We fight fires under contract at refineries, tunnels and warehouses, and we build our own kit. I want a tracked, radio-driven robot that takes a water cannon where I won't send people. We'd build about 60 a year and our own fitters would look after them. Put it in the middle on cost: it has to last, but it isn't a showpiece.

It's fed by a fire engine through two 65 mm hoses on G2 1/2 threads, at up to 12 bar. I need 40 L/s at 8 bar at the nozzle, as a jet or as fog. Aim by remote at least 75 degrees to each side, from 10 below level to 65 up, and keep a margin of 1.5 against tipping with the water on. The cannon must sit on a DN80 PN16 flange, because that's what our test rig has. The robot drags its own hoses, so allow 2.5 kN of pull at a towing eye, and at least 1 m/s on the flat. It will meet kerbs and steps of 200 mm, and if it grounds on rubble it must lift its own belly by 150 mm.

For loading, keep it under 1.05 m wide, 2.2 m long with the hose couplings on, 1.6 m high with the cannon level, and 600 kg. It runs on 48 V, like our chargers, for a 2.5 hour job with about a quarter of that spent driving. We have pallet trucks in the yard but no crane, so the battery has to come out with that. The operator needs a normal and a thermal camera at least 1.1 m up. Hull and camera housing should be IP67, anything else electrical IP65, and it'll stand in strong radiant heat.

The designer's answer:

**What the water asks of the vehicle**

Water at 8 bar leaves at √(2 × 800,000 / 1,000) = 40 m/s, so 40 L/s pushes back with 1.6 kN. I expect to lose 2 to 3 bar between inlet and nozzle. With 12 bar at the inlets the recoil is then about 1.9 kN. I budget 450 kg, or 4.4 kN of weight.

The tilt axis lies 1,072 mm above the floor. A level jet at 12 bar therefore tips with 1.9 × 1.07 = 2.0 kN m. Fired ahead, the weight resists with 4.4 × 0.53 = 2.3 kN m about the last road wheel, a factor of only 1.15. Fired sideways, it resists with 4.4 × 0.46 = 2.0 kN m about the track's edge, which is no margin at all. So tracks alone can't hold a low jet, and something must reach out behind.

**Arms that climb, lift and prop**

Steps and rubble ask for a long track, and loading asks for a short robot. One fixed track long enough to do everything would be about 2.77 m, well over 2.2 m. I choose a short main track and four narrow tracked arms, 612 mm between axles, which stand upright for loading. Laid back, the rear pair touches the ground 1,259 mm behind the middle, and the factor for a level jet ahead rises to 2.7.

Turned 45 degrees under level, a tip reaches 612 × sin 45° + 71 − 320 = 184 mm below the main track. That frees a grounded belly. It also leaves about 345 mm under the hull, so the battery can come out downward onto a pallet truck.

Four arm drives would let each arm move alone, but each weighs over 20 kg. I use one cross shaft for each pair. With all four tips down, each pair carries 2.2 kN at no more than 0.612 m, or 1,350 N m. A 750 W motor with 2.4 N m, through 30:1, 30:1 and a 36:18 gear pair at 59 %, gives about 2,500 N m at peak. The planetary gearbox is rated for 1,050 N m, which makes 2,100 N m at the shaft. The speed is 10 degrees a second. The worm stage and a brake hold the arm.

The arms stand between hull and track. Outside the track, their torque would have to pass through the 40 mm shaft end inside the track hubs. Here it leaves the shaft at a 41 mm square right beside the hull bearing. If one arm takes the whole peak, the 41 mm circle inside that square sees 185 MPa, against a shear yield of about 375 for heat-treated 42CrMo4. Notches and fatigue are still to be worked out.

**Driving round a shaft that is in the way**

The cross shaft fills the middle of each sprocket, so the travel motor can't sit there. Its gearbox stands 135 mm ahead of the rear shaft and drives a hollow hub through 42 and 48 teeth, in a greased case that fits inside the belt. The hub runs on two 32008 taper bearings. It also carries the root pulley of the arm belt, so the arm tracks need no motors.

Each 2 kW motor gives 135 N m at the sprocket through 20:1 and the spur pair, and 280 at peak. On a 95.5 mm pitch radius that is 2.8 kN for both sides, and 5.9 kN at peak, at 1.3 m/s.

Ten road wheels carry about 440 N each. A spring stretched by 23 mm at 29 N/mm holds 670 N, and over levers of 96 and 112 mm that is about 580 N at the wheel. The robot stands firm on its stops and a wheel gives only to a bump, by up to 26 mm. A 10 mm aluminium beam outside the wheels ties the pivot pins and shaft ends together.

**The waterway and the cannon**

Two inlets, each with a check valve and a 12 bar relief valve, join in a tee. A DN65 motor valve sits between two flat-faced unions, which let the pipe halves line up before they are tightened. The monitor bolts to the DN80 flange.

The barrel's centre line crosses both the pan and the tilt axis, so recoil turns neither. The motors have only weight and friction to move. I estimate 35 N m at the tilt axis, against 3.5 × 54 × 0.4 = 75 N m from motor and worm. A worm also holds its place without a brake, and a knob on its end works it by hand.

The bent waterway between the swivels is a sand casting in A356. Welding it from bought elbows would be simpler at 60 a year, but their radius is 63 mm and I need bends of 41 and 56 to keep it compact.

At the nozzle, baffle and tip leave a ring of 1,040 mm². At 40 m/s that passes 41.6 L/s before losses. A toothed sleeve slides 30 mm to change from fog to jet.

**Hull, deck and heat**

At this volume I avoid press tools and moulds for large pieces. The hull is laser-cut and welded steel. Its shaft and gearbox seats are bored after welding, in line, since welding would pull them out of place. The sides are 4 mm S355.

The deck is 2 mm aluminium. It grows more than the steel hull in heat, so it floats on foam, with the screws round its edge in slots. Three hatches open onto electrics, valve and battery plugs. The middle bay has bulkheads, a drain and a leak sensor. A membrane breather stops the hull from sucking in water when it cools.

Four nozzles above the monitor spray 20 L/min over the robot while the valve is open. The cameras sit in a fixed mast. A lifting one would add a seal and a drive for height that the brief doesn't ask for.

Two converters split the 24 V supply. The one for the monitor feeds nothing else, so a short in a scorched cable there can't take the supply from drives and valve. They still share its data bus, which is a weak spot: a short there can stop the drives. It needs an isolating repeater, which isn't in the model yet.

**Building and servicing**

The hull is welded, bored and coated first. Then come cross shafts, travel drives, arm drives, arms with their hubs, suspension and belts. Each cross shaft bearing is pressed on through its empty seal seat, so no force passes through the rollers. Road wheel springs are hung slack and loaded by jacking the wheel. Battery, pipes, trays, deck and mast follow. The monitor comes last and lifts off at eight bolts and one cable.

**Check against the brief**

- Width: met, 927 mm over the side plates' screws.
- Length: met, about 1.93 m at most with couplings on and arms up.
- Height: met, 1,374 mm at the spray head.
- Mass: met on estimate. The pieces add up to nearer 510 kg than my 450, still under 600. To be weighed.
- Water: ring area and pressure rating fit 40 L/s at 8 bar. The pipe loss is to be tested.
- Aim: the drives reach 88 degrees to each side, 13 down and 73 up. **Missed for low side shots:** with water on and the nozzle under 35 degrees, the controller keeps pan within 30 degrees of ahead, a limit that the model doesn't list yet. With the front arms up and the nozzle under 5 degrees it keeps within 10, to clear them. The operator must turn the robot instead. Is that acceptable to you? If not, each side needs a fold-out prop, worked by remote, that moves the tipping edge to at least 1.5 × 2.0 / (4.4 − 1.5 × 0.33) = 0.77 m from the middle, as a jet 10 degrees below level also lifts with 0.33 kN. Its foot must stand further out still, since that edge slants in toward the rear arms. Its hinge, drive and folded width have to be worked out, and the model below doesn't have it.
- Tipping: not shown yet, even with the rear arms down. If they lay down only below 15 degrees, the factor just above that, firing ahead at 12 bar with the arms up, would be about 1.5 at 510 kg but only 1.4 at 450. So the controller opens the valve only once the rear arms lie down, and locks them there until it shuts. That gives the 2.7 above for a level jet. The weakest shot it allows, square to the side at 35 degrees, also presses down with 1.1 kN and keeps (4.4 + 1.1) × 0.46 / (1.56 × 1.07) = 1.5. That leaves nothing for errors in weight, balance or pipe loss; if measuring them gives less, the 35 degrees must rise. But with water on the robot can neither climb nor lift its belly off rubble, so the heat test must include both without spray. To be tested.
- Pull: 2.5 kN plus rolling drag uses all of the rated 2.8 kN. It is there for short pulls if the ground grips. To be tested on wet ground: it takes a grip of 2.5 / 4.4 = 0.57, and with less the tread must change. The eye bolts bear 700 kg, but the 4 mm wall behind them has to be worked out.
- Speed: met, 1.3 m/s.
- Belly lift: met, 184 mm. Steps of 200 mm: to be tested.
- Running time: two motors at 2.26 kW each for a quarter of the time, plus 0.3 kW, need 3.6 kWh in 2.5 hours. The pack holds 4.8 when new. Met on that duty. Worn to 80 % it holds 3.84, too close on guessed loads, so I must work out when to replace it.
- Battery change: needs stands and blocks. With the arms down, about 470 mm is free between them, and a common truck is 540 mm wide. So each robot comes with four steel stands, 175 mm high and each for 300 kg. They go under the tracks, which the arms hold 184 mm up, to carry the robot while someone works below it, and the arms fold up again: 620 mm is then free between the tracks. A truck lowers its load by only about 115 mm and the battery is 140 mm high, so it has to come down in two stages, on hardwood blocks that come with the stands. Neither is in the model yet. To be tested.
- Cameras: met, 1,273 mm up, but a raised barrel stands in their view. If the operator can't aim past it, they must move further apart.
- Flange, hose threads and 48 V: met. Both flanges fit the DN80 PN16 bolt circle, and their plates are 20 mm thick, as in the standard.
- Sealing and heat: hull and mast are laid out for IP67, the monitor drives for IP65. Both, and the cooling spray, are to be tested. How hot the HDPE arm cores and PA12 covers get has to be worked out first. The deck's sides are unbroken aluminium sheet, since acrylic windows in them would depend on that spray, which stops with the valve.
- Explosive gas: no part is rated for it. Must the robot enter such zones at refineries? Then its electrics have to change.
- Life: not shown. I need your hours a year to work it out.
- Cost: not costed.

The tightest metal I have worked out is the 22 mm web in the hull side between shaft housing and pinion boss. For the 4 mm side alone I estimate 340 MPa there at peak arm torque, close to the yield of S355. A 9 mm screw hole sits in that web too, which makes it 340 × 22 / 13 = 575 MPa, and the side would yield. So a 4 mm S355 doubler is welded on inside, round both bores, and the housing screws that pass it are 20 mm long instead of 16. That halves the stress to 288 MPa; it is to be tested. The notch at the hole and fatigue come on top and need a sum before release, as does the drive plate's web, only 108 − 40 − 55 = 13 mm wide. The valve lock, the stands and this doubler hold up the release until they have passed their tests. The arm gears are sized for limited life, not endless running. One pair of arms can't hold the whole robot at full reach: that needs 2,700 N m even at 450 kg. How the controller keeps such a load off a single pair is still open.

design.py (build123d, millimetres) builds the pieces and their assembly, and ends with product, the parts list, where each made piece names the folder of its shop programs. Its other words: bodies: what moves as one, the first standing still; joins: how the copies of a body hold; joints: a tree, each at 0 in the pose drawn; stops: copies that meet at the end of a range; couples: gears, screws, belts and cables; springs: their two ends; cables: drawn only; order: each copy with the way it comes from, and how far; show: about six seconds of the product at work; bends: pressed aside as the other moves; carries: the load of its use; yearly: how many are made in a year; spec: the ratings, loads, sizes and flows of such a product; drives: what moves each axis; tools: tool points with their payload. Part 1 of 5:

FILE: design.py
"""Tracked firefighting robot with four flipper arms, an electric water monitor and a camera mast. The nose points to -x."""

import math
from contextlib import contextmanager
from functools import cache, partial

from build123d import *


FIT = 0.05  # play of a slip or running fit, taken off the shaft
TIGHT = 0.02  # interference of a press fit
SHRUNK = {47: 0.035, 68: 0.08, 90: 0.06, 120: 0.06}  # interference of steel outer rings in aluminium, fitted warm; those that turn stay tight to 85 C in the tip wheels and to 120 C in the hubs
SNUG = 0.01  # a k5 seat in a bearing's inner ring
GASKET, SEATED = 2, 1.6  # flat rubber as cut, and as squeezed
FOAM, FOAM_SEATED = 6, 4  # self-adhesive, closed-cell EPDM foam as cut, and as squeezed
WELD_NUT = {6: (12, 14, 11.5), 8: (16, 18, 15), 16: (32, 35, 29)}  # closed at one end: diameter, length, depth of the thread
CLINCH_D = {5: 7.1, 6: 8.7}  # self-clinching standoffs
PITCH = {3: 0.5, 4: 0.7, 5: 0.8, 6: 1, 8: 1.25, 10: 1.5, 12: 1.75, 16: 2}
CLEAR = {3: 3.4, 4: 4.5, 5: 5.5, 6: 6.6, 8: 9, 10: 11, 12: 13.5, 16: 18}
SUNK = 2.3  # a countersink is this many screw diameters across
G1Q, G2H, G3, G_PITCH = 41.9, 75.2, 87.9, 2.309  # ISO 228 pipe threads G1 1/4, G2 1/2 and G3
GAUGE_THREAD = (13.2, 1.337)  # G1/4
GLAND_M, GLAND_PITCH = 20, 1.5

# Hull
WALL, HULL_IN = 4, 222
HULL_OUT = HULL_IN + WALL
HULL_END, END_TOP = 801, 652
FLOOR_X, FLOOR_Z, KNEE_Z = 624, 179, 282
RIM_Z, RIM_T = 549, 4
RIM_TOP = RIM_Z + RIM_T
SPONSON_T, SPONSON_Y, SPONSON_X, SPONSON_END, SPONSON_KNEE, SPONSON_FOOT = 2, 306, 553, 601, 522, 480
BULKHEAD_X, BULKHEAD_T, BULKHEAD_TOP, BULKHEAD_LIP = (-450, 280), 2, 380, 20
TRAY_T, TRAY_Y, TRAY_LUG, TRAY_POST, SPLASH_Y, SPLASH_H = 4, 170, (20, 18, 10), 55, 150, 120
TRAYS = {"Nose": (-376, -735, RIM_Z, (-440, -720)), "Rear": (404, 778, RIM_Z + TRAY_POST, (530, 750))}  # x of the splash wall and of the far edge, z, x of the lugs
BATTERY, BATTERY_X, BATTERY_FEET = (590, 350, 140), -85, (620, 315)
DRAIN_AT, LEAK_SENSOR_AT = (-314, 0), (100, 200)  # in the belly plate, and in the front bulkhead
BELLY, BELLY_RIM, BELLY_T = (666, 366), 36, 6  # the opening through which the battery is changed
POST_W, POST_Y = 20, 222.5  # the upright seals of the deck lie on these
PANEL_Z, PANEL_T, PANEL_SCREWS = (487, 630), 3, [(y, z) for y in (-205, 205) for z in (502, 615)]
LAMP_Y, LAMP_Z, LENS_M = 115, 560, 64
INLET_Y, PIPE_Z, INLET_PCD = 139, 550, 112
EYE_AT, BREATHER_AT = (90, 303), (0, 600)  # on the rear wall

# Deck
DECK_GAP = 4.2  # for the foam round the ends of the hull
DECK_T, DECK_END, DECK_Y, NOSE_Y = 2, HULL_END + WALL + DECK_GAP, 307, POST_Y + DECK_GAP
DECK_FOOT, DECK_LIP, SHOULDER_Z, DECK_Z, RAISED_Z = RIM_TOP + FOAM_SEATED, 632, 638, 688, 738
DECK_LEAN = 1.14  # the sloped edge runs in by this much for each mm that it rises
CORNER_X, NOSE_X, RAMP_X = 555, 603, (0, 100)
LUG_X, LUG_Z, LIP_SCREW_Y, LIP_SCREW_Z = (-450, 20, 490), 592, (-150, 0, 150), 642
DECK_LUG, DECK_SPACER, DECK_SLOT = (26, 8), (10, FOAM_SEATED + DECK_T), (14, 10.5)  # the deck floats on foam, 4 clear of the hull all round, and on spacers in slots
AERIAL_X, AERIAL_Y, AERIAL_H = 630, 165, 575
DECK_GLAND = (-75, 215)
STOP_AT, ISOLATOR_AT, CHARGE_AT = (760, -170), (0, 700), (-110, 700)  # the first on top of the deck, the others in its rear lip
HATCHES, HATCH_RIM, HATCH_T = {"Nose": (-740, -385, 170, [-562]), "Middle": (-110, 165, 160, [-15, 115]), "Rear": (420, 765, 120, [592])}, 25, 3  # from x, to x, half width, screws between the corners
BRIDGE_T, BRIDGE_W, BRIDGE_FOOT, BRIDGE_SCREW_Y = 4, 180, 30, 245

# Mast
MAST_X, MAST, MAST_CORNER, MAST_T, MAST_PLATE = 295, (180, 170), 45, 2, 4
MAST_SCREWS, GAS_SENSOR_AT = (140, 146), (112, 0)
HEAD, HEAD_CORNER, HEAD_Z, EYE_Y, LID_POSTS = (280, 250, 118), 20, 1210, 60, (230, 216)
EYE_D, EYE_SIZES = 80, {"Lamp": (45, 18), "Camera": (80, 13), "Thermal camera": (80, 13)}  # lengths of body and threaded nose

# Main tracks
AXLE_X, AXLE_Z = 700, 320
TRACK_Y, TRACK_W, TRACK_CORD, CARCASS, TREAD = 385, 150, 7.5, 15, 12
TRACK_LUGS, LUG_H, LUG_W, FIRST_LUG = 60, 18, 32, 10  # 60 mm pitch; the first lug stands 10 degrees up on the rear sprocket
SPROCKET_TEETH, SPROCKET_R, SPROCKET_W, RIM_W = 10, 88, 36, 17
WHEEL_X, WHEEL_R, TYRE_T, WHEEL_W, WHEEL_GAP = (-530, -240, 0, 240, 530), 85, 7, 28, 38
WHEEL_Z = TREAD + CARCASS + WHEEL_R
WHEEL_HOLES, WHEEL_HOLE_D, WHEEL_PCD = 6, 32, 94
TRAIL = (-1, 1, 1, 1, 1)  # the first swing arm leads, the others trail
SWING, SWING_T, SWING_UP = (112, -143), 30, 12  # pivot to wheel, thickness, degrees of bump
SPRING_PIN, SPRING_ANCHOR, SPRING_Y, PIN_D = (45, 85), (185, 20), 420, 16  # from the pivot
STOP_SCREW_TAP = 19  # depth of the thread in the spring pin
PIVOT_Z = WHEEL_Z - SWING[1]
PIVOT_X = [x - way * SWING[0] for x, way in zip(WHEEL_X, TRAIL)]
ROLLER_X, ROLLER_Z, ROLLER_R = (-160, 120), 435, 38
TENSION_AT, TENSION_UP = (-380, -35), 12  # the tension roller, from the front carrier roller; the degrees that it rises to take up 30 mm of track
LEVER_Y, LEVER_T, LEVER_HUB, LEVER_TAIL, LEVER_SPRING = 326, 20, 22, (190, 12), (150, 303)  # radius of the hub; length and radius of the tail; radius and y of the spring
PIVOT_D, ANCHOR_D, ANCHOR_L, JACK_OUT = 26, 14, 48, 31  # the jack screw leaves its lever this far from the middle of the first pivot pin
BEAM_Y, BEAM_T, PLATE_Y, PLATE_T = 440, 10, 458, 2
BEAM_WINDOWS, BEAM_WINDOW_TOP = [(-425, -345, 282), (-285, -190, 250), (-175, -108, 300), (-45, 8, 250), (42, 132, 300), (195, 290, 250), (335, 390, 250), (505, 580, 250)], 356  # from x, to x, from z
PLATE_OUTLINE = [(-770, 320, 65), (-742, 388, 55), (-354, 417, 900), (177, 419, 900), (712, 392, 70), (732, 305, 60), (660, 198, 60), (-224, 198, 300), (-440, 147, 200), (-655, 150, 70)]
PLATE_SLOT = [(-600, 268), (-562, 298), (-516, 238), (655, 238), (632, 212), (-545, 212)]
PLATE_SCREWS = [(-516, 318), (25, 330), (405, 353), (484, 252), (-455, 252)]

# Axles: places along y, from the middle of the robot
SHAFT_D, SHAFT_BAR, SHAFT_WAIST, STUB_D, NUT_M, JOURNAL = 50, 60, 45, 40, 35, 20
SQUARE, GEAR_SQUARE, GEAR_CORNER = 41, 51, 8  # across the flats that drive an arm and the arm gear
ARM_GEAR_Y, HOUSING_Y, BOSS_Y, SLEEVE_L = (130, 200), (200, 238), (239, 263), 12
HOUSING_D, HOUSING_PCD, HOUSING_SCREWS = 104, 124, 6
HOUSING_SEAL_Y, HOUSING_THROAT = 229, 67  # the seal's shoulder, and its bore, which passes a press tube to the bearing's inner ring
TAPER_Y, TAPER_W, HUB_Y, HUB_D, HUB_STEP, HUB_COLLAR = (275, 416), 19, (264, 430), 90, 307, (340, 350)
PULLEY_HUB_Y, HUB_PLAY, SEAL_Y = (270, 293), 0.16, (TAPER_Y[0] - 0.5, TAPER_Y[1] + 1.5)
GEAR_SEAT, CASE_SEAL = 98, (110, 130)  # the gear case's seals run on the gear's hub and on the collar
HUB_KEYS = [(sum(PULLEY_HUB_Y) / 2, 22, HUB_D), ((HUB_STEP + HUB_COLLAR[0]) / 2, 32, GEAR_SEAT), (TRACK_Y, 63, HUB_D)]  # y, length, diameter of the seat; the first has a twin opposite
SHAFT_BEARING, CHEEK_BEARING = (SHAFT_D, 90, 23), (95, 120, 13)  # 22210 and 6819

# Travel drive
TRAVEL_MODULE, TRAVEL_TEETH, PINION_TEETH, TRAVEL_GEAR_Y = 3, 48, 42, (319, 340)
TRAVEL_CENTRES = TRAVEL_MODULE * (TRAVEL_TEETH + PINION_TEETH) / 2
PINION_X, GEARBOX_PILOT, GEARBOX_PCD = AXLE_X - TRAVEL_CENTRES, 80, 100
CASE_Y, CASE_FLOOR, CASE_PCD, LID_T, LID_POCKET = (310, 341), 8, 70, 8, (48, 5.5)
CASE_PILOT, PILOT_L, DOWEL = 82, 2, (6, 16)  # the case sits on the pinion housing's end, and that is dowelled to the hull
CASE_SCREWS = [polar(80, angle) for angle in (115, 180, 245)] + [(x, way * y) for x, y in ((50, 74), (115, 76), (TRAVEL_CENTRES + 66, 38)) for way in (-1, 1)]
CASE_PORTS = [(TRAVEL_CENTRES, way * 63) for way in (-1, 1)]  # the upper takes the grease nipple, the lower the drain screw
SOCKET_KEY_Y, SOCKET_KEY_L, PINION_KEY_Y, PINION_KEY_L, PINION_Y = 252, 45, 326.5, 28, (CASE_Y[0] + PILOT_L, 341)

# Arms
ARM_L, ARM_LEAN = 612, (6, 0)  # front and rear, outward from upright
ARM_DOWN = 135  # from upright to 45 degrees under level, which lifts the robot 184
ARM_Y, ARM_T, ARM_OUTER_Y, ARM_OUTER_T = 244, 4, 304, 4
ARM_BELT_Y, ARM_BELT_W, ARM_BELT_TEETH, ROOT_TEETH = 275, 50, 54, 18
ROOT_R, TIP_R, ARM_CORD, ARM_CARCASS, ARM_TREAD, ARM_TOOTH = 86, 56, 4, 8, 7, 5
ARM_POSTS = [(x, way * y) for x, y in ((132, 36), (255, 32), (315, 28), (378, 24)) for way in (-1, 1)] + [(x, 0) for x in (255, 345, 505)]
RING_D, RING_SPIGOT, RING_SCREWS = 146, 124, (135, 6, 30)  # the cheek's bearing ring; circle, number and first angle of its screws
RAIL_GAP, RAIL_T = 4, 9  # the core's rails lie this far under the belt's teeth
CORE_WINDOWS = [(143, 190), (196, 244), (266, 304), (389, 438), (444, 494), (516, 544)]
CORE_HOLES, CORE_HOLE_D = [(119, 0), (346, -31), (346, 31)], 38
ARM_MODULE, ARM_TEETH, ARM_PINION_TEETH, ARM_TEETH_Y = 4, 36, 18, (142, 190)
ARM_CENTRES = ARM_MODULE * (ARM_TEETH + ARM_PINION_TEETH) / 2
ARM_PINION_Y, ARM_OUTPUT_END = (131, HULL_OUT), 196
SPLINES, SPLINE_ROOT, SPLINE_D, SPLINE_W = 8, 36, 40, 7  # ISO 14
PINION_BUSH, PINION_BOSS_D, PINION_BOSS_Y = (50, 55, 30), 68, (196, 236)  # the pinion's outer bearing
DRIVE_PLATE_Y, DRIVE_PLATE_HALF, SHELF_L, REDUCER_PILOT, REDUCER_PCD = (118, 128), 73, 138, 110, 165

# Pipes: DN65, 76.1 outside, with EN 10253 type 2D elbows and an equal tee
PIPE_D, PIPE_WALL, ELBOW_R, TEE_C, TEE_X = 76.1, 3, 63, 76, 690
NIPPLE_L, VALVE_L, THREAD_L = 80, 160, 20
UNION_D, UNION_T, UNION_THREAD_L = 84, 6, 16  # the collar that a union nut draws onto the valve
SOCKET_L = THREAD_L + SEATED  # to the seat of a pipe gasket
COLLAR_T, COLLAR_PCD = 12, 140
RISER_HOLE, COLLAR_HOLE = 96, 12  # the riser may stand 2 off its place in bridge and deck

# Monitor
MONITOR_X, PAN, TILT = -240, -10, 18
FLANGE_D, FLANGE_T, FLANGE_PCD, FLANGE_BOLTS, FLANGE_Z = 200, 20, 160, 8, 728  # EN 1092-1 DN80 PN16
FLANGE_HUB, LOCK_Z, LOCK_ANGLES = FLANGE_Z - DECK_Z - DECK_T - SEATED, -26, (90, 180)
PAN_Z, SWIVEL_H, SWIVEL_D, SWIVEL_PCD, SWIVEL_STEP, SWIVEL_NECK = 806, 98, 144, 128, 34, 122
RACE_D, WATERWAY = 80, 66
LOWER_RACE, UPPER_RACE, RACE_Z = (RACE_D, 110, 16), (RACE_D, 100, 10), (5, 90)  # 6916 and 6816, one on each side of the worm wheel and 82 apart
CARRIER_D, CARRIER_Z, SEAL_BORE = 116, (87, 101), RACE_D + 0.3
PAN_RANGE, TILT_RANGE = (-90 - PAN, 90 - PAN), (-15 - TILT, 75 - TILT)
WORM_MODULE, WORM_PITCH_D, WORM_WHEEL_TEETH, WORM_WHEEL_W, WORM_Z, WORM_L = 2, 36, 54, 16, 66, 44
WORM_CENTRES = (WORM_PITCH_D + WORM_MODULE * WORM_WHEEL_TEETH) / 2
WORM_LEAD, WORM_BACKLASH = math.pi * WORM_MODULE, 0.1
WORM_HELIX = math.degrees(math.atan(WORM_MODULE / WORM_PITCH_D))
BOSS_L, BOSS_W, BOSS_SCREWS, ADAPTER_T, MOTOR_PCD, GREASE_AT = 68, 64, 52, 12, 44, 52
WORM_END, WORM_KEY_AT = BOSS_L + 18, -60
HOME_Z, STEM_NOSE, STEM_RING_Z, STEM_KEY = 52.5, 14, 106.5, (61, 25)  # the key's middle and length
CAM_Z, CAM_R, CAM_BORE, STOP_ANGLE, STOP_M = (48, WORM_Z - WORM_WHEEL_W / 2), (45, 52), RACE_D + 0.3, 270, 10  # radius of the cam's notch and lobe
LOOP_D, LOOP_BORE, LOOP_RISE, LOOP_R1, LOOP_R2, LOOP_FLANGE = 76, 64, 15, 41, 56, 14
TILT_Y = 70  # from the barrel to the open end of the tilt swivel
LOOP_Y, LOOP_Z = TILT_Y + SWIVEL_H, LOOP_RISE + LOOP_R1 + 2 * LOOP_R2
TILT_Z = PAN_Z + SWIVEL_H + LOOP_Z
SPRAY_Y, SPRAY_FOOT, SPRAY_L, SPRAY_M, SPRAY_THREAD_L, STRAINER_L = 200, 51, 42, 16, 18, 63
BOX, BOX_Z, BOX_SCREWS, BOX_LID_SCREWS, COVER_T, BRACKET_T = (145, 124, 52), 1068, (110, 40), (131, 110), 4, 10
BOARD, BOARD_HOLES, BOARD_T, BOARD_POST, PLUG_H = (110, 84), (102, 76), 1.6, 8, 6
BOARD_PLUGS = {"supply": (-42, 26), "axis 1": (-42, 4), "axis 2": (-42, -18), "axis 3": (-14, -31), "link": (44, -20), "bus": (44, 4), "sensor 1": (-14, 33), "sensor 2": (20, 33)}

# Nozzle: places along the barrel, from the tilt axis
BARREL_END, NOZZLE_S, TIP_S, TIP_D, TIP_M = 300, (278, 470), (448, 585), 84, 72
SPIDER_T, SLEEVE_S, SLEEVE_D, SLEEVE_STROKE, SLEEVE_TEETH = 16, (488, 600), 124, 30, 18
BAFFLE_S = TIP_S[1] + 10
LINK_T, LINK_PCD, ROD_H, ROD_S = 15, 99, 102, 270
SLIDE_D, GUIDE_W, GUIDE_T, GUIDE_S = (TIP_D - 0.2, TIP_D + 0.4), 9.7, 2.5, (491, 572)  # tip and sleeve touch only through two PTFE rings
GUIDE_ROOTS = (SLIDE_D[0] + 2 * GUIDE_T + 0.1, SLIDE_D[1] - 2 * GUIDE_T - 0.1)
SADDLE_S, BASE_H, BASE_T = (160, 235), 45, 5
HOOD_S, HOOD_W, HOOD_H = (120, 325), 108, 115
HOOD_SCREWS, ACTUATOR_S, ACTUATOR_FEET = [(s, y) for s in (142, 266) for y in (-46, 46)], 200, (110, 50)


# ---------------------------------------------------------------- features that many pieces share

UP = (Align.CENTER, Align.CENTER, Align.MIN)


def polar(radius, angle):
    return radius * math.cos(math.radians(angle)), radius * math.sin(math.radians(angle))


def circle_of(pcd, count, start=0):
    return [polar(pcd / 2, start + 360 * k / count) for k in range(count)]


def corners_of(length, width):
    return [(a * length / 2, b * width / 2) for a in (-1, 1) for b in (-1, 1)]


def rounded(length, width, radius):
    return outline(*[(a * length / 2, b * width / 2, radius) for a, b in ((-1, -1), (1, -1), (1, 1), (-1, 1))])


def shifted(points, dx, dy):
    return [(x + dx, y + dy) for x, y in points]


def outline(*points, plane=Plane.XY):
    """A closed sketch through (x, y); a third number rounds that corner, or chamfers it if negative."""
    ring = []
    for before, here, after in zip(points[-1:] + points[:-1], points, points[1:] + points[:1]):
        corner, size = Vector(*here[:2]), here[2] if len(here) > 2 else 0
        a, b = (Vector(*before[:2]) - corner).normalized(), (Vector(*after[:2]) - corner).normalized()
        half = math.radians(a.get_angle(b)) / 2
        back = size / math.tan(half) if size > 0 else -size
        crown = corner + (a + b).normalized() * (size / math.sin(half) - size) if size > 0 else None
        ring.append((corner + a * back, crown, corner + b * back))
    with BuildSketch(plane) as sketch:
        with BuildLine():
            for (start, crown, end), following in zip(ring, ring[1:] + ring[:1]):
                if crown is not None:
                    ThreePointArc(start, crown, end)
                elif start != end:
                    Line(start, end)
                if (following[0] - end).length > 1e-6:
                    Line(end, following[0])
        make_face()
    return sketch.sketch


def section(*points, zero=0):
    """The half section of a round piece through (diameter, z); a third number chamfers that corner, or rounds it if negative."""
    return outline(*[(p[0] / 2, p[1] - zero, *[-size for size in p[2:]]) for p in points], plane=Plane.XZ)


def groove(d, root, start, width):
    """Points of a section for a square groove; a negative width runs toward -z."""
    return (d, start), (root, start), (root, start + width), (d, start + width)


def thread_end(d, pitch, shoulder, end):
    """Points of a section from a shoulder to the end of an outside thread, with its relief."""
    way, root, relief = math.copysign(1, end - shoulder), round(d - 1.5 * pitch, 1), math.ceil(2 * pitch)
    return (root, shoulder), (root, shoulder + way * relief), (d, shoulder + way * relief), (d, end, round(0.7 * pitch, 1))


def drill(points, d, depth=None, plane=Plane.XY):
    """Holes at points of a plane: right through, or blind against its normal."""
    with Locations(*[plane.location * Pos(x, y, 0 if depth is None else -depth) for x, y in points]):
        Cylinder(d / 2, 4000 if depth is None else depth, align=Align.CENTER if depth is None else UP, mode=Mode.SUBTRACT)


def tap(points, m, depth, plane=Plane.XY):
    """Blind tapped holes, with the core hole two pitches deeper."""
    drill(points, m, depth, plane)
    drill(points, round(m - PITCH[m], 1), depth + 2 * PITCH[m], plane)


def countersink(points, m, top):
    """Through holes for ISO 10642 screws."""
    for x, y in points:
        add(Solid.make_cone(CLEAR[m] / 2, SUNK * m / 2, (SUNK * m - CLEAR[m]) / 2, Plane(origin=(x, y, top - (SUNK * m - CLEAR[m]) / 2))), mode=Mode.SUBTRACT)
    drill(points, CLEAR[m])


def slots(points, length, width, angle=0, z=-100, height=200, plane=Plane.XY):
    with BuildSketch(plane.offset(z)) as sketch:
        with Locations(*points):
            SlotOverall(length, width, rotation=angle)
    extrude(sketch.sketch, height, mode=Mode.SUBTRACT)


def keyseat(d, z, length, width, depth, angle=0):
    """A DIN 6885 keyway with round ends in a shaft along z."""
    with BuildSketch(Plane(origin=(*polar(d / 2 - depth, angle), z), x_dir=(0, 0, 1), z_dir=(*polar(1, angle), 0))) as sketch:
        SlotOverall(length, width)
    extrude(sketch.sketch, depth + 1, mode=Mode.SUBTRACT)


def keyway(bore, width, depth, angle=0):
    """A DIN 6885 keyway right through a hub along z."""
    with Locations(Rot(0, 0, angle)):
        Box(bore / 2 + depth, width + FIT, 600, align=(Align.MIN, Align.CENTER, Align.CENTER), mode=Mode.SUBTRACT)


def teeth(module, count, backlash=0.2):
    """The outline of a 20 degree involute gear, with a tooth on the x axis."""
    pitch = module * count / 2
    base, tip, root = pitch * math.cos(math.radians(20)), pitch + module, pitch - 1.25 * module
    involute = lambda r: math.sqrt(max(r / base, 1) ** 2 - 1) - math.acos(min(base / r, 1))
    half = lambda r: math.degrees((math.pi * module / 2 - backlash) / 2 / pitch + involute(pitch) - involute(r))
    radius, lean = (0.3 + 3.5 / count) * module, math.acos(min(base / (root + module / 2), 1))  # of the root fillet, and of the flank above it
    foot = root + radius * (1 - math.sin(lean))
    flank, toe = [(foot, half(foot)), (pitch, half(pitch)), (tip, half(tip))], half(foot) + math.degrees(radius * math.cos(lean) / root)
    with BuildSketch() as sketch:
        with BuildLine():
            for middle in (360 * k / count for k in range(count)):
                RadiusArc(polar(root, middle - toe), polar(foot, middle - half(foot)), radius)
                ThreePointArc(*[polar(r, middle - a) for r, a in flank])
                RadiusArc(polar(tip, middle - half(tip)), polar(tip, middle + half(tip)), -tip)
                ThreePointArc(*[polar(r, middle + a) for r, a in flank[::-1]])
                RadiusArc(polar(foot, middle + half(foot)), polar(root, middle + toe), radius)
                Line(polar(root, middle + toe), polar(root, middle + 360 / count - toe))
        make_face()
    return sketch.sketch


def fold(t, *panels):
    """Sheet t thick, laid on panels whose corners run anticlockwise seen from the sheet. An edge that two panels share is a bend of radius t."""
    panels = [[Vector(p) for p in panel] for panel in panels]
    normals = [sum((a.cross(b) for a, b in zip(p, p[1:] + p[:1])), Vector()).normalized() for p in panels]
    faces = [Face(Wire.make_polygon(p)) for p in panels]
    bends = []
    for i, j in ((i, j) for j in range(len(panels)) for i in range(j)):
        shared = [(a, b) for a, b in zip(panels[i], panels[i][1:] + panels[i][:1]) if a in panels[j] and b in panels[j]]
        for a, b in shared:
            along, angle = (b - a).normalized(), normals[i].get_angle(normals[j])
            inward = {i: normals[i].cross(along), j: along.cross(normals[j])}
            convex = inward[j].dot(normals[i]) < 0
            radius = t if convex else 2 * t
            back, spans = radius * math.tan(math.radians(angle / 2)), []
            for k, way in inward.items():
                faces[k] = faces[k].cut(Face(Wire.make_polygon([a - along * 20 - way, b + along * 20 - way, b + along * 20 + way * back, a - along * 20 + way * back]))).face()
                spans.append(sorted((Vector(v) - a).dot(along) for v in faces[k].vertices() if abs((Vector(v) - a).dot(way) - back) < 1e-4))
            start, end = (a + inward[i] * back + along * s for s in (max(s[0] for s in spans), min(s[-1] for s in spans)))
            strip = Face(Wire.make_polygon([start, end, end + normals[i] * t, start + normals[i] * t]))
            bends.append((strip, Axis(start + normals[i] * (-radius if convex else radius), normals[i].cross(normals[j])), angle))
    for face, normal in zip(faces, normals):
        extrude(face, t, dir=normal)
    for strip, axis, angle in bends:
        revolve(strip, axis, angle)


def strip(line, half_width):
    """Panels for fold: a line of (x, z), or (x, z, half width), drawn out along y. The sheet lies to the left of the line, seen from -y."""
    rows = [(p[0], p[2] if len(p) > 2 else half_width, p[1]) for p in line]
    return [[(xa, -ya, za), (xb, -yb, zb), (xb, yb, zb), (xa, ya, za)] for (xa, ya, za), (xb, yb, zb) in zip(rows, rows[1:])]


def wrap(wheels):
    """For each wheel (x, y, r) in a belt that runs anticlockwise: the directions from its centre in which the belt meets and leaves it."""
    leave = [math.degrees(math.atan2(b[1] - a[1], b[0] - a[0]) - math.acos((a[2] - b[2]) / math.dist(a[:2], b[:2]))) for a, b in zip(wheels, wheels[1:] + wheels[:1])]
    return [(meet, meet + (go - meet) % 360) for meet, go in zip(leave[-1:] + leave[:-1], leave)]


def belt_line(wheels, out=0):
    """The line round the wheels, out mm off them, starting where it meets the first."""
    spot = lambda wheel, angle: Vector(*wheel[:2]) + Vector(*polar(wheel[2] + out, angle))
    turns, edges = wrap(wheels), []
    for wheel, (meet, go), following in zip(wheels, turns, wheels[1:] + wheels[:1]):
        edges += [Edge.make_three_point_arc(*[spot(wheel, a) for a in (meet, (meet + go) / 2, go)]), Edge.make_line(spot(wheel, go), spot(following, go))]
    return edges


def belt_places(wheels, cord, count, first):
    """Evenly spaced places on a belt's cord line, x outward, starting where it crosses the direction first from the first wheel."""
    edges = belt_line(wheels, cord)
    length, places = sum(e.length for e in edges), []
    for k in range(count):
        run = (math.radians((first - wrap(wheels)[0][0] + 180) % 360 - 180) * (wheels[0][2] + cord) + length * k / count) % length
        for edge in edges:
            if 0 <= run < edge.length:
                ahead = edge % (run / edge.length)
                places.append(Location(edge @ (run / edge.length), math.degrees(math.atan2(-ahead.X, ahead.Y))))
            run -= edge.length
    return places


# ---------------------------------------------------------------- hull

def hull_side(gear_x):
    with BuildPart() as side:
        extrude(outline((-HULL_END, KNEE_Z - WALL), (-FLOOR_X, FLOOR_Z - WALL), (FLOOR_X, FLOOR_Z - WALL), (HULL_END, KNEE_Z - WALL), (HULL_END, RIM_Z), (-HULL_END, RIM_Z)), WALL)
        for x in (-AXLE_X, AXLE_X):
            drill([(x, AXLE_Z)], HOUSING_D)
            drill(shifted(circle_of(HOUSING_PCD, HOUSING_SCREWS, 30), x, AXLE_Z), CLEAR[8])
        drill([(gear_x, AXLE_Z + ARM_CENTRES)], PINION_BOSS_D + 0.3)
        drill([(PINION_X, AXLE_Z)], GEARBOX_PILOT)
        drill(shifted(circle_of(GEARBOX_PCD, 2, 90), PINION_X, AXLE_Z), DOWEL[0])
        drill(shifted(circle_of(GEARBOX_PCD, 4, 45), PINION_X, AXLE_Z), CLEAR[10])
        drill([(x, PIVOT_Z) for x in PIVOT_X] + [(x, ROLLER_Z) for x in ROLLER_X], CLEAR[12])
        slots([(x, RIM_Z - 33) for x in range(-420, 421, 210)], 170, 44)  # open to the sponson
    return side.part


def make_left_hull_side():
    return hull_side(AXLE_X)


def make_right_hull_side():
    return hull_side(-AXLE_X)


BELLY_SCREWS = [((BELLY[0] + BELLY_RIM) * k / 6, (BELLY[1] + BELLY_RIM) * way / 2) for k in (-3, -1, 1, 3) for way in (-1, 0, 1) if way or abs(k) == 3]


def make_hull_floor():
    with BuildPart() as floor:
        fold(WALL, *strip([(HULL_END, KNEE_Z), (FLOOR_X, FLOOR_Z), (-FLOOR_X, FLOOR_Z), (-HULL_END, KNEE_Z)], HULL_IN))
        extrude(Pos(BATTERY_X, 0) * rounded(*BELLY, 12), FLOOR_Z + 1, mode=Mode.SUBTRACT)
        drill(shifted(BELLY_SCREWS, BATTERY_X, 0), WELD_NUT[8][0] + 0.3)
    return floor.part


def make_belly_plate():
    """Carries the battery."""
    with BuildPart() as plate:
        extrude(rounded(BELLY[0] + 2 * BELLY_RIM, BELLY[1] + 2 * BELLY_RIM, 18), BELLY_T)
        drill(BELLY_SCREWS + corners_of(*BATTERY_FEET), CLEAR[8])
        drill([DRAIN_AT], GLAND_M + 0.3)
    return plate.part


def make_belly_gasket():
    with BuildPart() as gasket:
        extrude(rounded(BELLY[0] + 2 * BELLY_RIM, BELLY[1] + 2 * BELLY_RIM, 18), FOAM)
        extrude(rounded(*BELLY, 12), FOAM, mode=Mode.SUBTRACT)
        drill(BELLY_SCREWS, WELD_NUT[8][0] + 1)
    return gasket.part


def end_wall():
    half = [(HULL_OUT, KNEE_Z), (HULL_OUT, RIM_TOP), (POST_Y, RIM_TOP), (POST_Y, END_TOP)]
    extrude(outline(*half, *[(-y, z) for y, z in half[::-1]]), WALL)
    drill([(y, LIP_SCREW_Z) for y in LIP_SCREW_Y], WELD_NUT[6][0] + 0.3)


def make_front_wall():
    with BuildPart() as wall:
        end_wall()
        drill([(-LAMP_Y, LAMP_Z), (LAMP_Y, LAMP_Z)], LENS_M + 0.5)
        drill(PANEL_SCREWS, CLEAR[6])
    return wall.part


def make_rear_wall():
    with BuildPart() as wall:
        end_wall()
        for way in (-1, 1):
            drill([(way * INLET_Y, PIPE_Z)], G2H + 1.8)
            drill(shifted(circle_of(INLET_PCD, 4, 45), way * INLET_Y, PIPE_Z), CLEAR[8])
            drill([(way * EYE_AT[0], EYE_AT[1])], 17)
        drill([BREATHER_AT], GLAND_M + 0.3)
    return wall.part


def make_front_panel():
    with BuildPart() as panel:
        extrude(outline((-HULL_IN, PANEL_Z[0], 6), (HULL_IN, PANEL_Z[0], 6), (HULL_IN, PANEL_Z[1], 6), (-HULL_IN, PANEL_Z[1], 6)), PANEL_T)
        drill([(-LAMP_Y, LAMP_Z), (LAMP_Y, LAMP_Z)], LENS_M + 0.5)
        drill(PANEL_SCREWS, CLEAR[6])
    return panel.part


def make_sponson():
    with BuildPart() as sponson:
        fold(SPONSON_T, [(-SPONSON_X, SPONSON_Y, RIM_Z), (SPONSON_X, SPONSON_Y, RIM_Z), (SPONSON_X, SPONSON_Y, SPONSON_KNEE), (-SPONSON_X, SPONSON_Y, SPONSON_KNEE)],
             [(-SPONSON_X, SPONSON_Y, SPONSON_KNEE), (SPONSON_X, SPONSON_Y, SPONSON_KNEE), (SPONSON_END, HULL_OUT, SPONSON_FOOT), (-SPONSON_END, HULL_OUT, SPONSON_FOOT)])
    return sponson.part


def make_sponson_end():
    width = math.hypot(SPONSON_END - SPONSON_X, SPONSON_Y - HULL_OUT)
    with BuildPart() as end:
        extrude(outline((0, SPONSON_FOOT), (width, SPONSON_KNEE), (width, RIM_Z), (0, RIM_Z)), SPONSON_T)
    return end.part


def deck_edge(out):
    """The line on which one side of the deck stands, out mm outside it."""
    half = [(HULL_END, NOSE_Y + out), (NOSE_X + 0.6 * out, NOSE_Y + out), (CORNER_X + 0.6 * out, DECK_Y + out)]
    return half + [(-x, y) for x, y in half[::-1]]


BRIDGE_SCREW_X = [x + way * (BRIDGE_W + BRIDGE_FOOT + 4) / 2 for x in (MONITOR_X, MAST_X) for way in (-1, 1)]


def make_hull_rim():
    with BuildPart() as rim:
        extrude(outline((-HULL_END, HULL_IN), (HULL_END, HULL_IN), *deck_edge(4.5)), RIM_T)
        drill([(x, BRIDGE_SCREW_Y) for x in BRIDGE_SCREW_X], CLEAR[8])
        slots([(x, BRIDGE_SCREW_Y + 8) for x in (-450, MONITOR_X, -30, 100, MAST_X, 490)], 110, 40)  # vents of the sponson
    return rim.part


def make_rim_gasket():
    with BuildPart() as gasket:
        extrude(outline(*deck_edge(4.5), *deck_edge(-3)[::-1]), FOAM)
    return gasket.part


def make_lip_gasket():
    with BuildPart() as gasket:
        Box(2 * NOSE_Y, END_TOP - DECK_LIP, FOAM, align=UP)
        drill([(y, 0) for y in LIP_SCREW_Y], DECK_SLOT[1])
    return gasket.part


def make_corner_post():
    with BuildPart() as post:
        Box(POST_W, END_TOP - RIM_TOP, WALL, align=UP)
    return post.part


def make_corner_gasket():
    """Joins the rim's gasket to the lip's.."""
    with BuildPart() as gasket:
        Box(POST_W + WALL, END_TOP - RIM_TOP - FOAM, FOAM, align=UP)
    return gasket.part


def make_deck_lug():
    half, foot = DECK_LUG[0] / 2, RIM_TOP - LUG_Z
    with BuildPart() as lug:
        extrude(outline((-half, foot), (half, foot), (half, half, 6), (-half, half, 6)), DECK_LUG[1])
        drill([(0, 0)], 6)
    return lug.part


def make_lug_pad():
    """Presses the deck's side out against its sealing washer.."""
    with BuildPart() as pad:
        Cylinder(DECK_LUG[0] / 2, FOAM, align=UP)
        drill([(0, 0)], DECK_SLOT[1])
    return pad.part


def make_bulkhead():
    """Keeps what the valve may leak in the middle bay, which drains.."""
    with BuildPart() as bulkhead:
        fold(BULKHEAD_T, *strip([(BULKHEAD_T, FLOOR_Z), (BULKHEAD_T, BULKHEAD_TOP), (BULKHEAD_LIP, BULKHEAD_TOP)], HULL_IN))
    return bulkhead.part


def make_front_bulkhead():
    with BuildPart() as bulkhead:
        add(make_bulkhead())
        drill([LEAK_SENSOR_AT], GLAND_M + 0.3, plane=Plane.YZ)
    return bulkhead.part


def make_drive_plate():
    """Carries an arm reducer. Its origin is the cross shaft, x points to the end of the hull.."""
    end, knee, slope = HULL_END - AXLE_X, KNEE_Z - AXLE_Z, (KNEE_Z - FLOOR_Z) / (HULL_END - FLOOR_X)
    half, top = DRIVE_PLATE_HALF, ARM_CENTRES + DRIVE_PLATE_HALF
    with BuildPart() as plate:
        extrude(outline((-half, knee - slope * (end + half)), (end, knee), (end, ARM_CENTRES + 30), (half, top), (-half, top)), DRIVE_PLATE_Y[1] - DRIVE_PLATE_Y[0])
        drill([(0, 0)], SHAFT_BAR + 20)
        drill([(0, ARM_CENTRES)], REDUCER_PILOT)
        drill(shifted(circle_of(REDUCER_PCD, 4, 45), 0, ARM_CENTRES), 10)
    return plate.part


def make_side_doubler():
    """Doubles the hull's side round the seats of cross shaft and arm pinion, where the web between them is narrow. Its origin is the cross shaft."""
    with BuildPart() as doubler:
        extrude(web_round([(0, 0, 72), (0, ARM_CENTRES, 52)]), WALL)
        drill([(0, 0)], HOUSING_D)
        drill(circle_of(HOUSING_PCD, HOUSING_SCREWS, 30), CLEAR[8])
        drill([(0, ARM_CENTRES)], PINION_BOSS_D + 0.3)
    return doubler.part


def make_drive_shelf():
    """Ties the drive plate to the hull's side against the thrust of the teeth, and roofs the gears.."""
    with BuildPart() as shelf:
        Box(SHELF_L, HULL_IN - DRIVE_PLATE_Y[1], WALL, align=Align.MIN)
    return shelf.part


def bridge(top, notched):
    """A hat section from rim to rim, with notches for the water pipe."""
    inner, foot = BRIDGE_W / 2 - BRIDGE_T, BRIDGE_W / 2 + BRIDGE_FOOT
    fold(BRIDGE_T, *strip([(-foot, RIM_TOP), (-inner, RIM_TOP), (-inner, top - BRIDGE_T, 185), (inner, top - BRIDGE_T, 185), (inner, RIM_TOP), (foot, RIM_TOP)], BRIDGE_SCREW_Y + 15))
    drill([(x - MONITOR_X, y) for x in BRIDGE_SCREW_X[:2] for y in (-BRIDGE_SCREW_Y, BRIDGE_SCREW_Y)], CLEAR[8])
    extrude(outline((-215, RIM_TOP - 1), (215, RIM_TOP - 1), (215, RIM_TOP + 14), (150, notched, 30), (-150, notched, 30), (-215, RIM_TOP + 14), plane=Plane.YZ), foot + 1, both=True, mode=Mode.SUBTRACT)


def make_monitor_bridge():
    with BuildPart() as part:
        bridge(DECK_Z, 612)
        drill([(0, 0)], RISER_HOLE)
        drill(circle_of(COLLAR_PCD, 4, 45), COLLAR_HOLE)
    return part.part


def make_mast_bridge():
    with BuildPart() as part:
        bridge(RAISED_Z, 660)
        drill([(0, 0)], 100)
        drill(corners_of(*MAST_SCREWS), CLINCH_D[6])
    return part.part


# Units on the two trays, each under a hatch: their places and angles, and their sizes with the number of plugs
MODULES = {
    "front arms": ("Motor controller", -440, -80, 90), "control converter": ("Converter", -660, 95, 90), "monitor converter": ("Converter", -562, 95, 90),
    "radio": ("Control radio", -565, -35, 0), "video": ("Video radio", -565, -120, 0), "inclinometer": ("Inclinometer", -675, -35, 0),
    "left track": ("Motor controller", 516, -35, 270), "right track": ("Motor controller", 618, -35, 90), "rear arms": ("Motor controller", 720, -35, 270),
    "fuse": ("Main fuse", 440, -62, 90), "converter fuse": ("Converter fuse", 440, 30, 90), "bus": ("Distribution block", 530, 92, 0), "contactor": ("Contactor", 700, 88, 0),
}
MODULE_SIZES = {"Motor controller": (170, 100, 42, 6), "Converter": (130, 90, 32, 4), "Control radio": (110, 70, 28, 3), "Video radio": (110, 70, 28, 4), "Inclinometer": (70, 50, 25, 2),
                "Main fuse": (110, 44, 32, 2), "Contactor": (110, 60, 42, 4), "Distribution block": (200, 50, 30, 7), "Converter fuse": (70, 30, 25, 2)}
HULL_BOARD_AT, MODULE_FOOT = (-450, 95), 4


def module_feet(kind):
    length, width = MODULE_SIZES[kind][:2]
    return corners_of(length - 12, width - 16) if width >= 90 else [(-length / 2 + 6, 0), (length / 2 - 6, 0)]


def tray_at(x):
    return "Nose" if x < 0 else "Rear"


def on_tray(x, y, angle=0):
    return Pos(x, y, TRAYS[tray_at(x)][2] + TRAY_T) * Rot(0, 0, angle)


def modules_on(tray):
    return [(kind, on_tray(x, y, angle)) for kind, x, y, angle in MODULES.values() if tray_at(x) == tray]


def tray_screws(name):
    return [(x, way * (HULL_IN - TRAY_LUG[1] / 2)) for x in TRAYS[name][3] for way in (-1, 1)]


def tray(name):
    """Lies clear above the pipe or ahead of it, and turns a wall toward the valve."""
    wall, edge, z, lugs = TRAYS[name]
    way, top = math.copysign(1, edge), z + TRAY_T
    crease = [(wall, way * SPLASH_Y, top), (wall, -way * SPLASH_Y, top)]
    ears = [(x + way * along, out) for x in lugs for along, out in ((-12, TRAY_Y), (-12, HULL_IN - 2), (12, HULL_IN - 2), (12, TRAY_Y))]
    half = [(wall + way * 10, SPLASH_Y), (wall + way * 10, TRAY_Y), *ears, (edge, TRAY_Y)]
    fold(TRAY_T, [*crease[::-1], *[(x, way * y, top) for x, y in half], *[(x, -way * y, top) for x, y in half[::-1]]], [*crease, *[(x, y, top + SPLASH_H) for x, y, _ in crease[::-1]]])
    drill(tray_screws(name), CLEAR[6])
    for kind, place in modules_on(name):
        drill(module_feet(kind), 4, plane=Plane(place))


def make_nose_tray():
    with BuildPart() as part:
        tray("Nose")
        drill(shifted(corners_of(*BOARD_HOLES), *HULL_BOARD_AT), 3)
    return part.part


def make_rear_tray():
    with BuildPart() as part:
        tray("Rear")
    return part.part


def make_tray_lug():
    with BuildPart() as lug:
        Box(*TRAY_LUG, align=UP)
        drill([(0, 0)], 6)
    return lug.part


# ---------------------------------------------------------------- deck

def slope_y(z):
    return DECK_Y - DECK_LEAN * (z - SHOULDER_Z)


TAIL_Z = SHOULDER_Z + (DECK_Y - NOSE_Y) / DECK_LEAN  # where the sloped edge meets the side of the tail
BROW_X = CORNER_X + (NOSE_X - CORNER_X) * (DECK_Y - slope_y(DECK_Z)) / (DECK_Y - NOSE_Y)


def both_sides(half):
    return [(x, -y, z) for x, y, z in half] + half[::-1]


def hatch_screws(name):
    start, end, half, between = HATCHES[name]
    ends, side = (start - HATCH_RIM / 2, end + HATCH_RIM / 2), half + HATCH_RIM / 2
    return [(x, way * side) for x in (*ends, *between) for way in (-1, 1)] + [(x, 0) for x in ends]


def deck_z(x):
    return DECK_Z if x < RAMP_X[0] else RAISED_Z


def hatch_outline(name, out):
    start, end, half, _ = HATCHES[name]
    return Pos((start + end) / 2, 0, DECK_Z - 1) * rounded(end - start + 2 * out, 2 * (half + out), 12)


def hatch_window(name, out, mode):
    """Cuts the opening of a hatch, or trims to a line out mm round it."""
    extrude(hatch_outline(name, out), 2 * (RAISED_Z - DECK_Z), mode=mode)


def hatch_sheet(name, up, t, first=0, last=None):
    """A sheet that follows the deck, up mm above its skin, from the first to the last of its ends and creases."""
    start, end, half, _ = HATCHES[name]
    lift, ends = DECK_T + up, (start - HATCH_RIM, end + HATCH_RIM)
    back = lift * math.tan(math.atan2(RAISED_Z - DECK_Z, RAMP_X[1] - RAMP_X[0]) / 2)
    line = [(x, deck_z(x) + lift) for x in ends] + [(x - back, z + lift) for x, z in zip(RAMP_X, (DECK_Z, RAISED_Z)) if start < x < end]
    fold(t, *strip(sorted(line)[first:last], half + HATCH_RIM))
    hatch_window(name, HATCH_RIM, Mode.INTERSECT)


def make_hatch(name):
    """The nose hatch lies over lamps, board and radios, the middle one over the valve and the battery's plugs, the rear one over fuses and controllers.."""
    with BuildPart() as hatch:
        hatch_sheet(name, FOAM_SEATED, HATCH_T)
        drill(hatch_screws(name), CLEAR[5])
    return hatch.part


def make_hatch_gasket(name, *span):
    with BuildPart() as gasket:
        hatch_sheet(name, 0, FOAM, *span)
        hatch_window(name, 0, Mode.SUBTRACT)
        drill(hatch_screws(name), CLINCH_D[5] + 0.4)
    return gasket.part


def make_nose_hatch():
    return make_hatch("Nose")


def make_middle_hatch():
    return make_hatch("Middle")


def make_rear_hatch():
    return make_hatch("Rear")


def make_nose_hatch_gasket():
    return make_hatch_gasket("Nose")


def make_rear_hatch_gasket():
    return make_hatch_gasket("Rear")


def make_middle_hatch_gasket():
    return make_hatch_gasket("Middle", 0, 2)


def make_ramp_gasket():
    """The rest of the middle hatch's gasket; the two press end to end at the foot of the ramp."""
    return make_hatch_gasket("Middle", 1)


def pierce_deck(lip_x):
    for name in HATCHES:
        hatch_window(name, 0, Mode.SUBTRACT)
        drill(hatch_screws(name), CLINCH_D[5])
    slots([(y, LIP_SCREW_Z) for y in LIP_SCREW_Y], *DECK_SLOT, plane=Plane.YZ.offset(lip_x))


def make_deck_top():
    """From the nose to the foot of the ramp, where it is welded to the raised deck."""
    low = slope_y(DECK_Z)
    with BuildPart() as top:
        fold(DECK_T, both_sides([(-DECK_END, NOSE_Y, DECK_LIP), (-DECK_END, NOSE_Y, DECK_Z)]),
             both_sides([(-DECK_END, NOSE_Y, DECK_Z), (-NOSE_X, NOSE_Y, DECK_Z), (-BROW_X, low, DECK_Z), (RAMP_X[0] - 1, low, DECK_Z)]))
        drill([(MONITOR_X, 0)], RISER_HOLE)
        drill(shifted(circle_of(COLLAR_PCD, 4, 45), MONITOR_X, 0), COLLAR_HOLE)
        drill([DECK_GLAND], GLAND_M + 0.3)
        pierce_deck(-DECK_END)
    return top.part


def make_raised_deck():
    low, high = slope_y(DECK_Z), slope_y(RAISED_Z)
    with BuildPart() as top:
        fold(DECK_T, *strip([(RAMP_X[0], DECK_Z, low), (RAMP_X[1], RAISED_Z), (DECK_END, RAISED_Z)], high),
             both_sides([(DECK_END, high, RAISED_Z), (DECK_END, NOSE_Y, TAIL_Z), (DECK_END, NOSE_Y, DECK_LIP)]))
        drill([(MAST_X, 0)], 100)
        drill(shifted(corners_of(*MAST_SCREWS), MAST_X, 0), CLINCH_D[6] + 3)
        drill([(AERIAL_X, -AERIAL_Y), (AERIAL_X, AERIAL_Y)], 16.3)
        drill([STOP_AT], 22.3)
        drill([ISOLATOR_AT, CHARGE_AT], 22.3, plane=Plane.YZ)
        pierce_deck(DECK_END)
    return top.part


def make_left_deck_side():
    low, high = -slope_y(DECK_Z), -slope_y(RAISED_Z)
    shoulder = [(-CORNER_X, -DECK_Y, SHOULDER_Z), (CORNER_X, -DECK_Y, SHOULDER_Z)]
    with BuildPart() as side:
        fold(DECK_T, [(-CORNER_X, -DECK_Y, DECK_FOOT), (CORNER_X, -DECK_Y, DECK_FOOT), *shoulder[::-1]],
             [*shoulder, (NOSE_X, -NOSE_Y, TAIL_Z), (DECK_END - 1, -NOSE_Y, TAIL_Z), (DECK_END - 1, high, RAISED_Z), (RAMP_X[1], high, RAISED_Z), (RAMP_X[0], low, DECK_Z), (-BROW_X, low, DECK_Z)])
        slots([(x, LUG_Z) for x in LUG_X], *DECK_SLOT, plane=Plane.XZ.offset(DECK_Y))
    return side.part


def make_left_nose_corner():
    crease = [(-NOSE_X, -NOSE_Y, DECK_FOOT), (-NOSE_X, -NOSE_Y, DECK_Z)]
    with BuildPart() as corner:
        fold(DECK_T, [(1 - DECK_END, -NOSE_Y, DECK_FOOT), *crease, (1 - DECK_END, -NOSE_Y, DECK_Z)],
             [*crease[::-1], (-CORNER_X, -DECK_Y, DECK_FOOT), (-CORNER_X, -DECK_Y, SHOULDER_Z), (-BROW_X, -slope_y(DECK_Z), DECK_Z)])
    return corner.part


def make_left_tail_corner():
    crease = [(NOSE_X, -NOSE_Y, TAIL_Z - 1), (NOSE_X, -NOSE_Y, DECK_FOOT)]
    with BuildPart() as corner:
        fold(DECK_T, [*crease, (DECK_END, -NOSE_Y, DECK_FOOT), (DECK_END, -NOSE_Y, TAIL_Z - 1)],
             [*crease[::-1], (CORNER_X, -DECK_Y, SHOULDER_Z - 1), (CORNER_X, -DECK_Y, DECK_FOOT)])
    return corner.part


def make_right_deck_side():
    with BuildPart() as side:
        add(mirror(make_left_deck_side(), Plane.XZ, mode=Mode.PRIVATE))
    return side.part


def make_right_nose_corner():
    with BuildPart() as corner:
        add(mirror(make_left_nose_corner(), Plane.XZ, mode=Mode.PRIVATE))
    return corner.part


def make_right_tail_corner():
    with BuildPart() as corner:
        add(mirror(make_left_tail_corner(), Plane.XZ, mode=Mode.PRIVATE))
    return corner.part


# ---------------------------------------------------------------- mast

def half_shell(length, width, corner, height):
    """One half of an upright box with chamfered corners, open toward +x."""
    x, y, c = length / 2 - MAST_T, width / 2 - MAST_T, corner - 1
    line = [(0, y), (c - x, y), (-x, y - c), (-x, c - y), (c - x, -y), (0, -y)]
    fold(MAST_T, *[[(*a, 0), (*b, 0), (*b, height), (*a, height)] for a, b in zip(line, line[1:])])


def octagon(length, width, corner):
    return outline(*[(a * length / 2, b * width / 2, -corner) for a, b in ((-1, -1), (1, -1), (1, 1), (-1, 1))])


MAST_Z = RAISED_Z + DECK_T + FOAM_SEATED + MAST_PLATE


def make_mast_foot():
    with BuildPart() as foot:
        extrude(rounded(MAST[0] + 10, MAST[1] + 10, 10), MAST_PLATE)
        drill([(0, 0)], 100)
        drill(corners_of(*MAST_SCREWS), CLEAR[6])
    return foot.part


def make_mast_gasket():
    with BuildPart() as gasket:
        extrude(rounded(MAST[0] + 10, MAST[1] + 10, 10), FOAM)
        drill([(0, 0)], 100)
        drill(corners_of(*MAST_SCREWS), CLINCH_D[6] + 0.8)
    return gasket.part


def make_mast_half():
    with BuildPart() as half:
        half_shell(*MAST, MAST_CORNER, HEAD_Z - MAST_Z)
    return half.part


def make_head_floor():
    with BuildPart() as floor:
        extrude(octagon(*HEAD[:2], HEAD_CORNER), MAST_PLATE)
        drill([(0, 0)], 120)
        drill(corners_of(*LID_POSTS), CLEAR[5])
        drill([GAS_SENSOR_AT], GLAND_M + 0.3)
    return floor.part


def make_head_front():
    with BuildPart() as half:
        half_shell(*HEAD[:2], HEAD_CORNER, HEAD[2] - FOAM_SEATED)
        drill([(-EYE_Y, HEAD[2] / 2), (EYE_Y, HEAD[2] / 2)], LENS_M + 0.5, plane=Plane.YZ)
    return half.part

def make_head_back():
    with BuildPart() as half:
        half_shell(*HEAD[:2], HEAD_CORNER, HEAD[2] - FOAM_SEATED)
    return half.part


def make_head_lid():
    with BuildPart() as lid:
        extrude(octagon(HEAD[0] + 2, HEAD[1] + 2, HEAD_CORNER), MAST_PLATE)
        drill(corners_of(*LID_POSTS), CLEAR[5])
    return lid.part


def make_head_gasket():
    with BuildPart() as gasket:
        extrude(octagon(HEAD[0] + 2, HEAD[1] + 2, HEAD_CORNER), FOAM)
        extrude(octagon(HEAD[0] - 14, HEAD[1] - 14, HEAD_CORNER - 4), FOAM, mode=Mode.SUBTRACT)
    return gasket.part


def ring_gasket(bore, outside):
    with BuildPart() as gasket:
        Cylinder(outside / 2, GASKET, align=UP)
        drill([(0, 0)], bore)
    return gasket.part


def make_eye_gasket():
    return ring_gasket(LENS_M, EYE_D)


def make_bezel():
    """Screws onto the nose of a camera or lamp and clamps it in its wall."""
    with BuildPart() as bezel:
        revolve(section((LENS_M, 0), (82, 0, 0.5), (82, 9, 3), (LENS_M, 9)), Axis.Z)
        drill(circle_of(71, 2), 3, 3, Plane.XY.offset(9))  # for a pin spanner
    return bezel.part


# ---------------------------------------------------------------- suspension

def make_pivot_pin():
    shoulder, clip = TRACK_Y - SWING_T / 2 - 1.7, TRACK_Y + SWING_T / 2 + 1.7
    with BuildPart() as pin:
        revolve(section((0, HULL_OUT), (30, HULL_OUT, 0.5), (30, HULL_OUT + 30), (PIVOT_D, HULL_OUT + 60), (PIVOT_D, shoulder, 0.5), (JOURNAL - FIT, shoulder), *groove(JOURNAL - FIT, 19, clip, 1.3), (JOURNAL - FIT, BEAM_Y, 1), (0, BEAM_Y), zero=HULL_OUT), Axis.Z)
        tap([(0, 0)], 12, 24, -Plane.XY)
        tap([(0, 0)], 10, 18, Plane.XY.offset(BEAM_Y - HULL_OUT))
    return pin.part


WHEEL_BEARING = (20, 47, 20.6)  # 3204-2RS


def web_round(circles):
    return Face(Wire(belt_line(circles)))


def make_swing_arm():
    seat = WHEEL_BEARING[2] / 2
    with BuildPart() as arm:
        with BuildSketch(Plane.XY.offset(-SWING_T / 2)) as web:
            add(web_round([(0, 0, 22), (*SWING, 32)]))
            add(web_round([(0, 0, 22), (*SPRING_PIN, 16)]))
            fillet(web.vertices().sort_by_distance((30, 5))[0], 20)
        extrude(amount=SWING_T)
        slots([Vector(SWING) * 0.46], 100, 24, math.degrees(math.atan2(SWING[1], SWING[0])))
        drill([(0, 0)], 23)
        drill([SPRING_PIN], PIN_D)
        drill([SWING], 40)
        drill([SWING], WHEEL_BEARING[1] - TIGHT, SWING_T / 2 + seat, Plane.XY.offset(SWING_T / 2))
        drill([SWING], 49.5, 1.85, Plane.XY.offset(seat + 1.85))  # DIN 472 groove
    return arm.part


EYE_ROOM = 4  # from the plane of a spring to what keeps its eye on the pin
STOP_SCREW_Y = BEAM_Y - 0.5


def make_spring_pin():
    """Takes the spring's eye, and in its end the screw whose head runs in the beam's slot and stops the swing arm. z = 0 is the arm's inner face.."""
    foot = TRACK_Y - SWING_T / 2
    seat, collar, end = PIN_D + TIGHT, SPRING_Y - EYE_ROOM - foot, STOP_SCREW_Y - foot
    with BuildPart() as pin:
        revolve(section((0, -4), (seat, -4, 0.8), *groove(seat, 15.2, -1.2, 1.1), (seat, SWING_T), (20, SWING_T), (20, collar, 0.5), (PIN_D, collar), (PIN_D, end, 0.5), (0, end)), Axis.Z)
        tap([(0, 0)], 10, STOP_SCREW_TAP, Plane.XY.offset(end))
    return pin.part


ANCHOR_HEAD = (24, 5)  # across flats, height


def make_spring_anchor():
    """Is screwed through the beam from outside, into the eye of the slack spring. z = 0 is the beam's outer face.."""
    with BuildPart() as pin:
        revolve(section((0, 0), *thread_end(PIN_D, 1.5, 0, BEAM_T)[:3], (PIN_D, BEAM_T), (ANCHOR_D, BEAM_T + 1), (ANCHOR_D, ANCHOR_L, 3), (0, ANCHOR_L)), Axis.Z)
        hexagon(ANCHOR_HEAD[0], 0, -ANCHOR_HEAD[1])
    return pin.part


def make_road_wheel():
    inner, outer, d = WHEEL_GAP / 2, WHEEL_GAP / 2 + WHEEL_W, 2 * (WHEEL_R - TYRE_T)
    nose = WHEEL_BEARING[2] / 2
    with BuildPart() as wheel:
        revolve(section((20, nose, 0.5), (28, nose, 0.5), (28, inner), (d, inner, 1), (d, outer, 1), (d - 14, outer), (d - 22, inner + 12), (20, inner + 12, 0.5)), Axis.Z)
        drill(circle_of(WHEEL_PCD, WHEEL_HOLES), WHEEL_HOLE_D)
    return wheel.part


def make_tyre():
    with BuildPart() as tyre:
        revolve(section((2 * (WHEEL_R - TYRE_T), 0), (2 * WHEEL_R, 0), (2 * WHEEL_R, WHEEL_W, -2), (2 * (WHEEL_R - TYRE_T), WHEEL_W)), Axis.Z)
    return tyre.part


def make_track_beam():
    """Ties the cross shafts and the pivot pins together, anchors the springs and stops the swing arms.."""
    radius, start = math.hypot(*SPRING_PIN), math.degrees(math.atan2(SPRING_PIN[1], SPRING_PIN[0]))
    with BuildPart() as beam:
        extrude(outline((-615, 206, 20), (640, 206, 20), (AXLE_X + 40, AXLE_Z + 6, 24), (640, 374, 40), (-640, 374, 40), (-AXLE_X - 44, AXLE_Z + 4, 24)), BEAM_T)
        drill([(-AXLE_X, AXLE_Z), (AXLE_X, AXLE_Z)], 23)
        drill([(x, PIVOT_Z) for x in PIVOT_X], CLEAR[10])
        drill([(x + way * SPRING_ANCHOR[0], PIVOT_Z + SPRING_ANCHOR[1]) for x, way in zip(PIVOT_X, TRAIL)], PIN_D)
        drill(PLATE_SCREWS, 6)
        with BuildSketch():
            for x, way in zip(PIVOT_X, TRAIL):
                ends = [polar(radius, start + a) for a in (0.2, SWING_UP / 2, SWING_UP - 0.2)]
                SlotArc(Edge.make_three_point_arc(*[(x + way * a, PIVOT_Z + b) for a, b in ends]), PIN_D + 0.8)
            for start, end, low in BEAM_WINDOWS:
                add(outline((start, low, 15), (end, low, 15), (end, BEAM_WINDOW_TOP, 15), (start, BEAM_WINDOW_TOP, 15)))
        extrude(amount=BEAM_T, mode=Mode.SUBTRACT)
    return beam.part


def make_side_plate():
    with BuildPart() as plate:
        extrude(outline(*PLATE_OUTLINE[::-1]), PLATE_T)
        extrude(outline(*[(x, z, 4) for x, z in PLATE_SLOT[::-1]]), PLATE_T, mode=Mode.SUBTRACT)
        drill(PLATE_SCREWS, CLEAR[6])
    return plate.part


JACK_PIN, HOOK_PIN, STOP_PIN = (Vector(x - ROLLER_X[0], PIVOT_Z - ROLLER_Z) for x in PIVOT_X[:3])  # the pivot pins that the tension lever works against
JACK_WAY = (JACK_PIN - Vector(TENSION_AT)).normalized()
JACK = Plane(origin=JACK_PIN - JACK_WAY * JACK_OUT, x_dir=(0, 0, 1), z_dir=JACK_WAY)
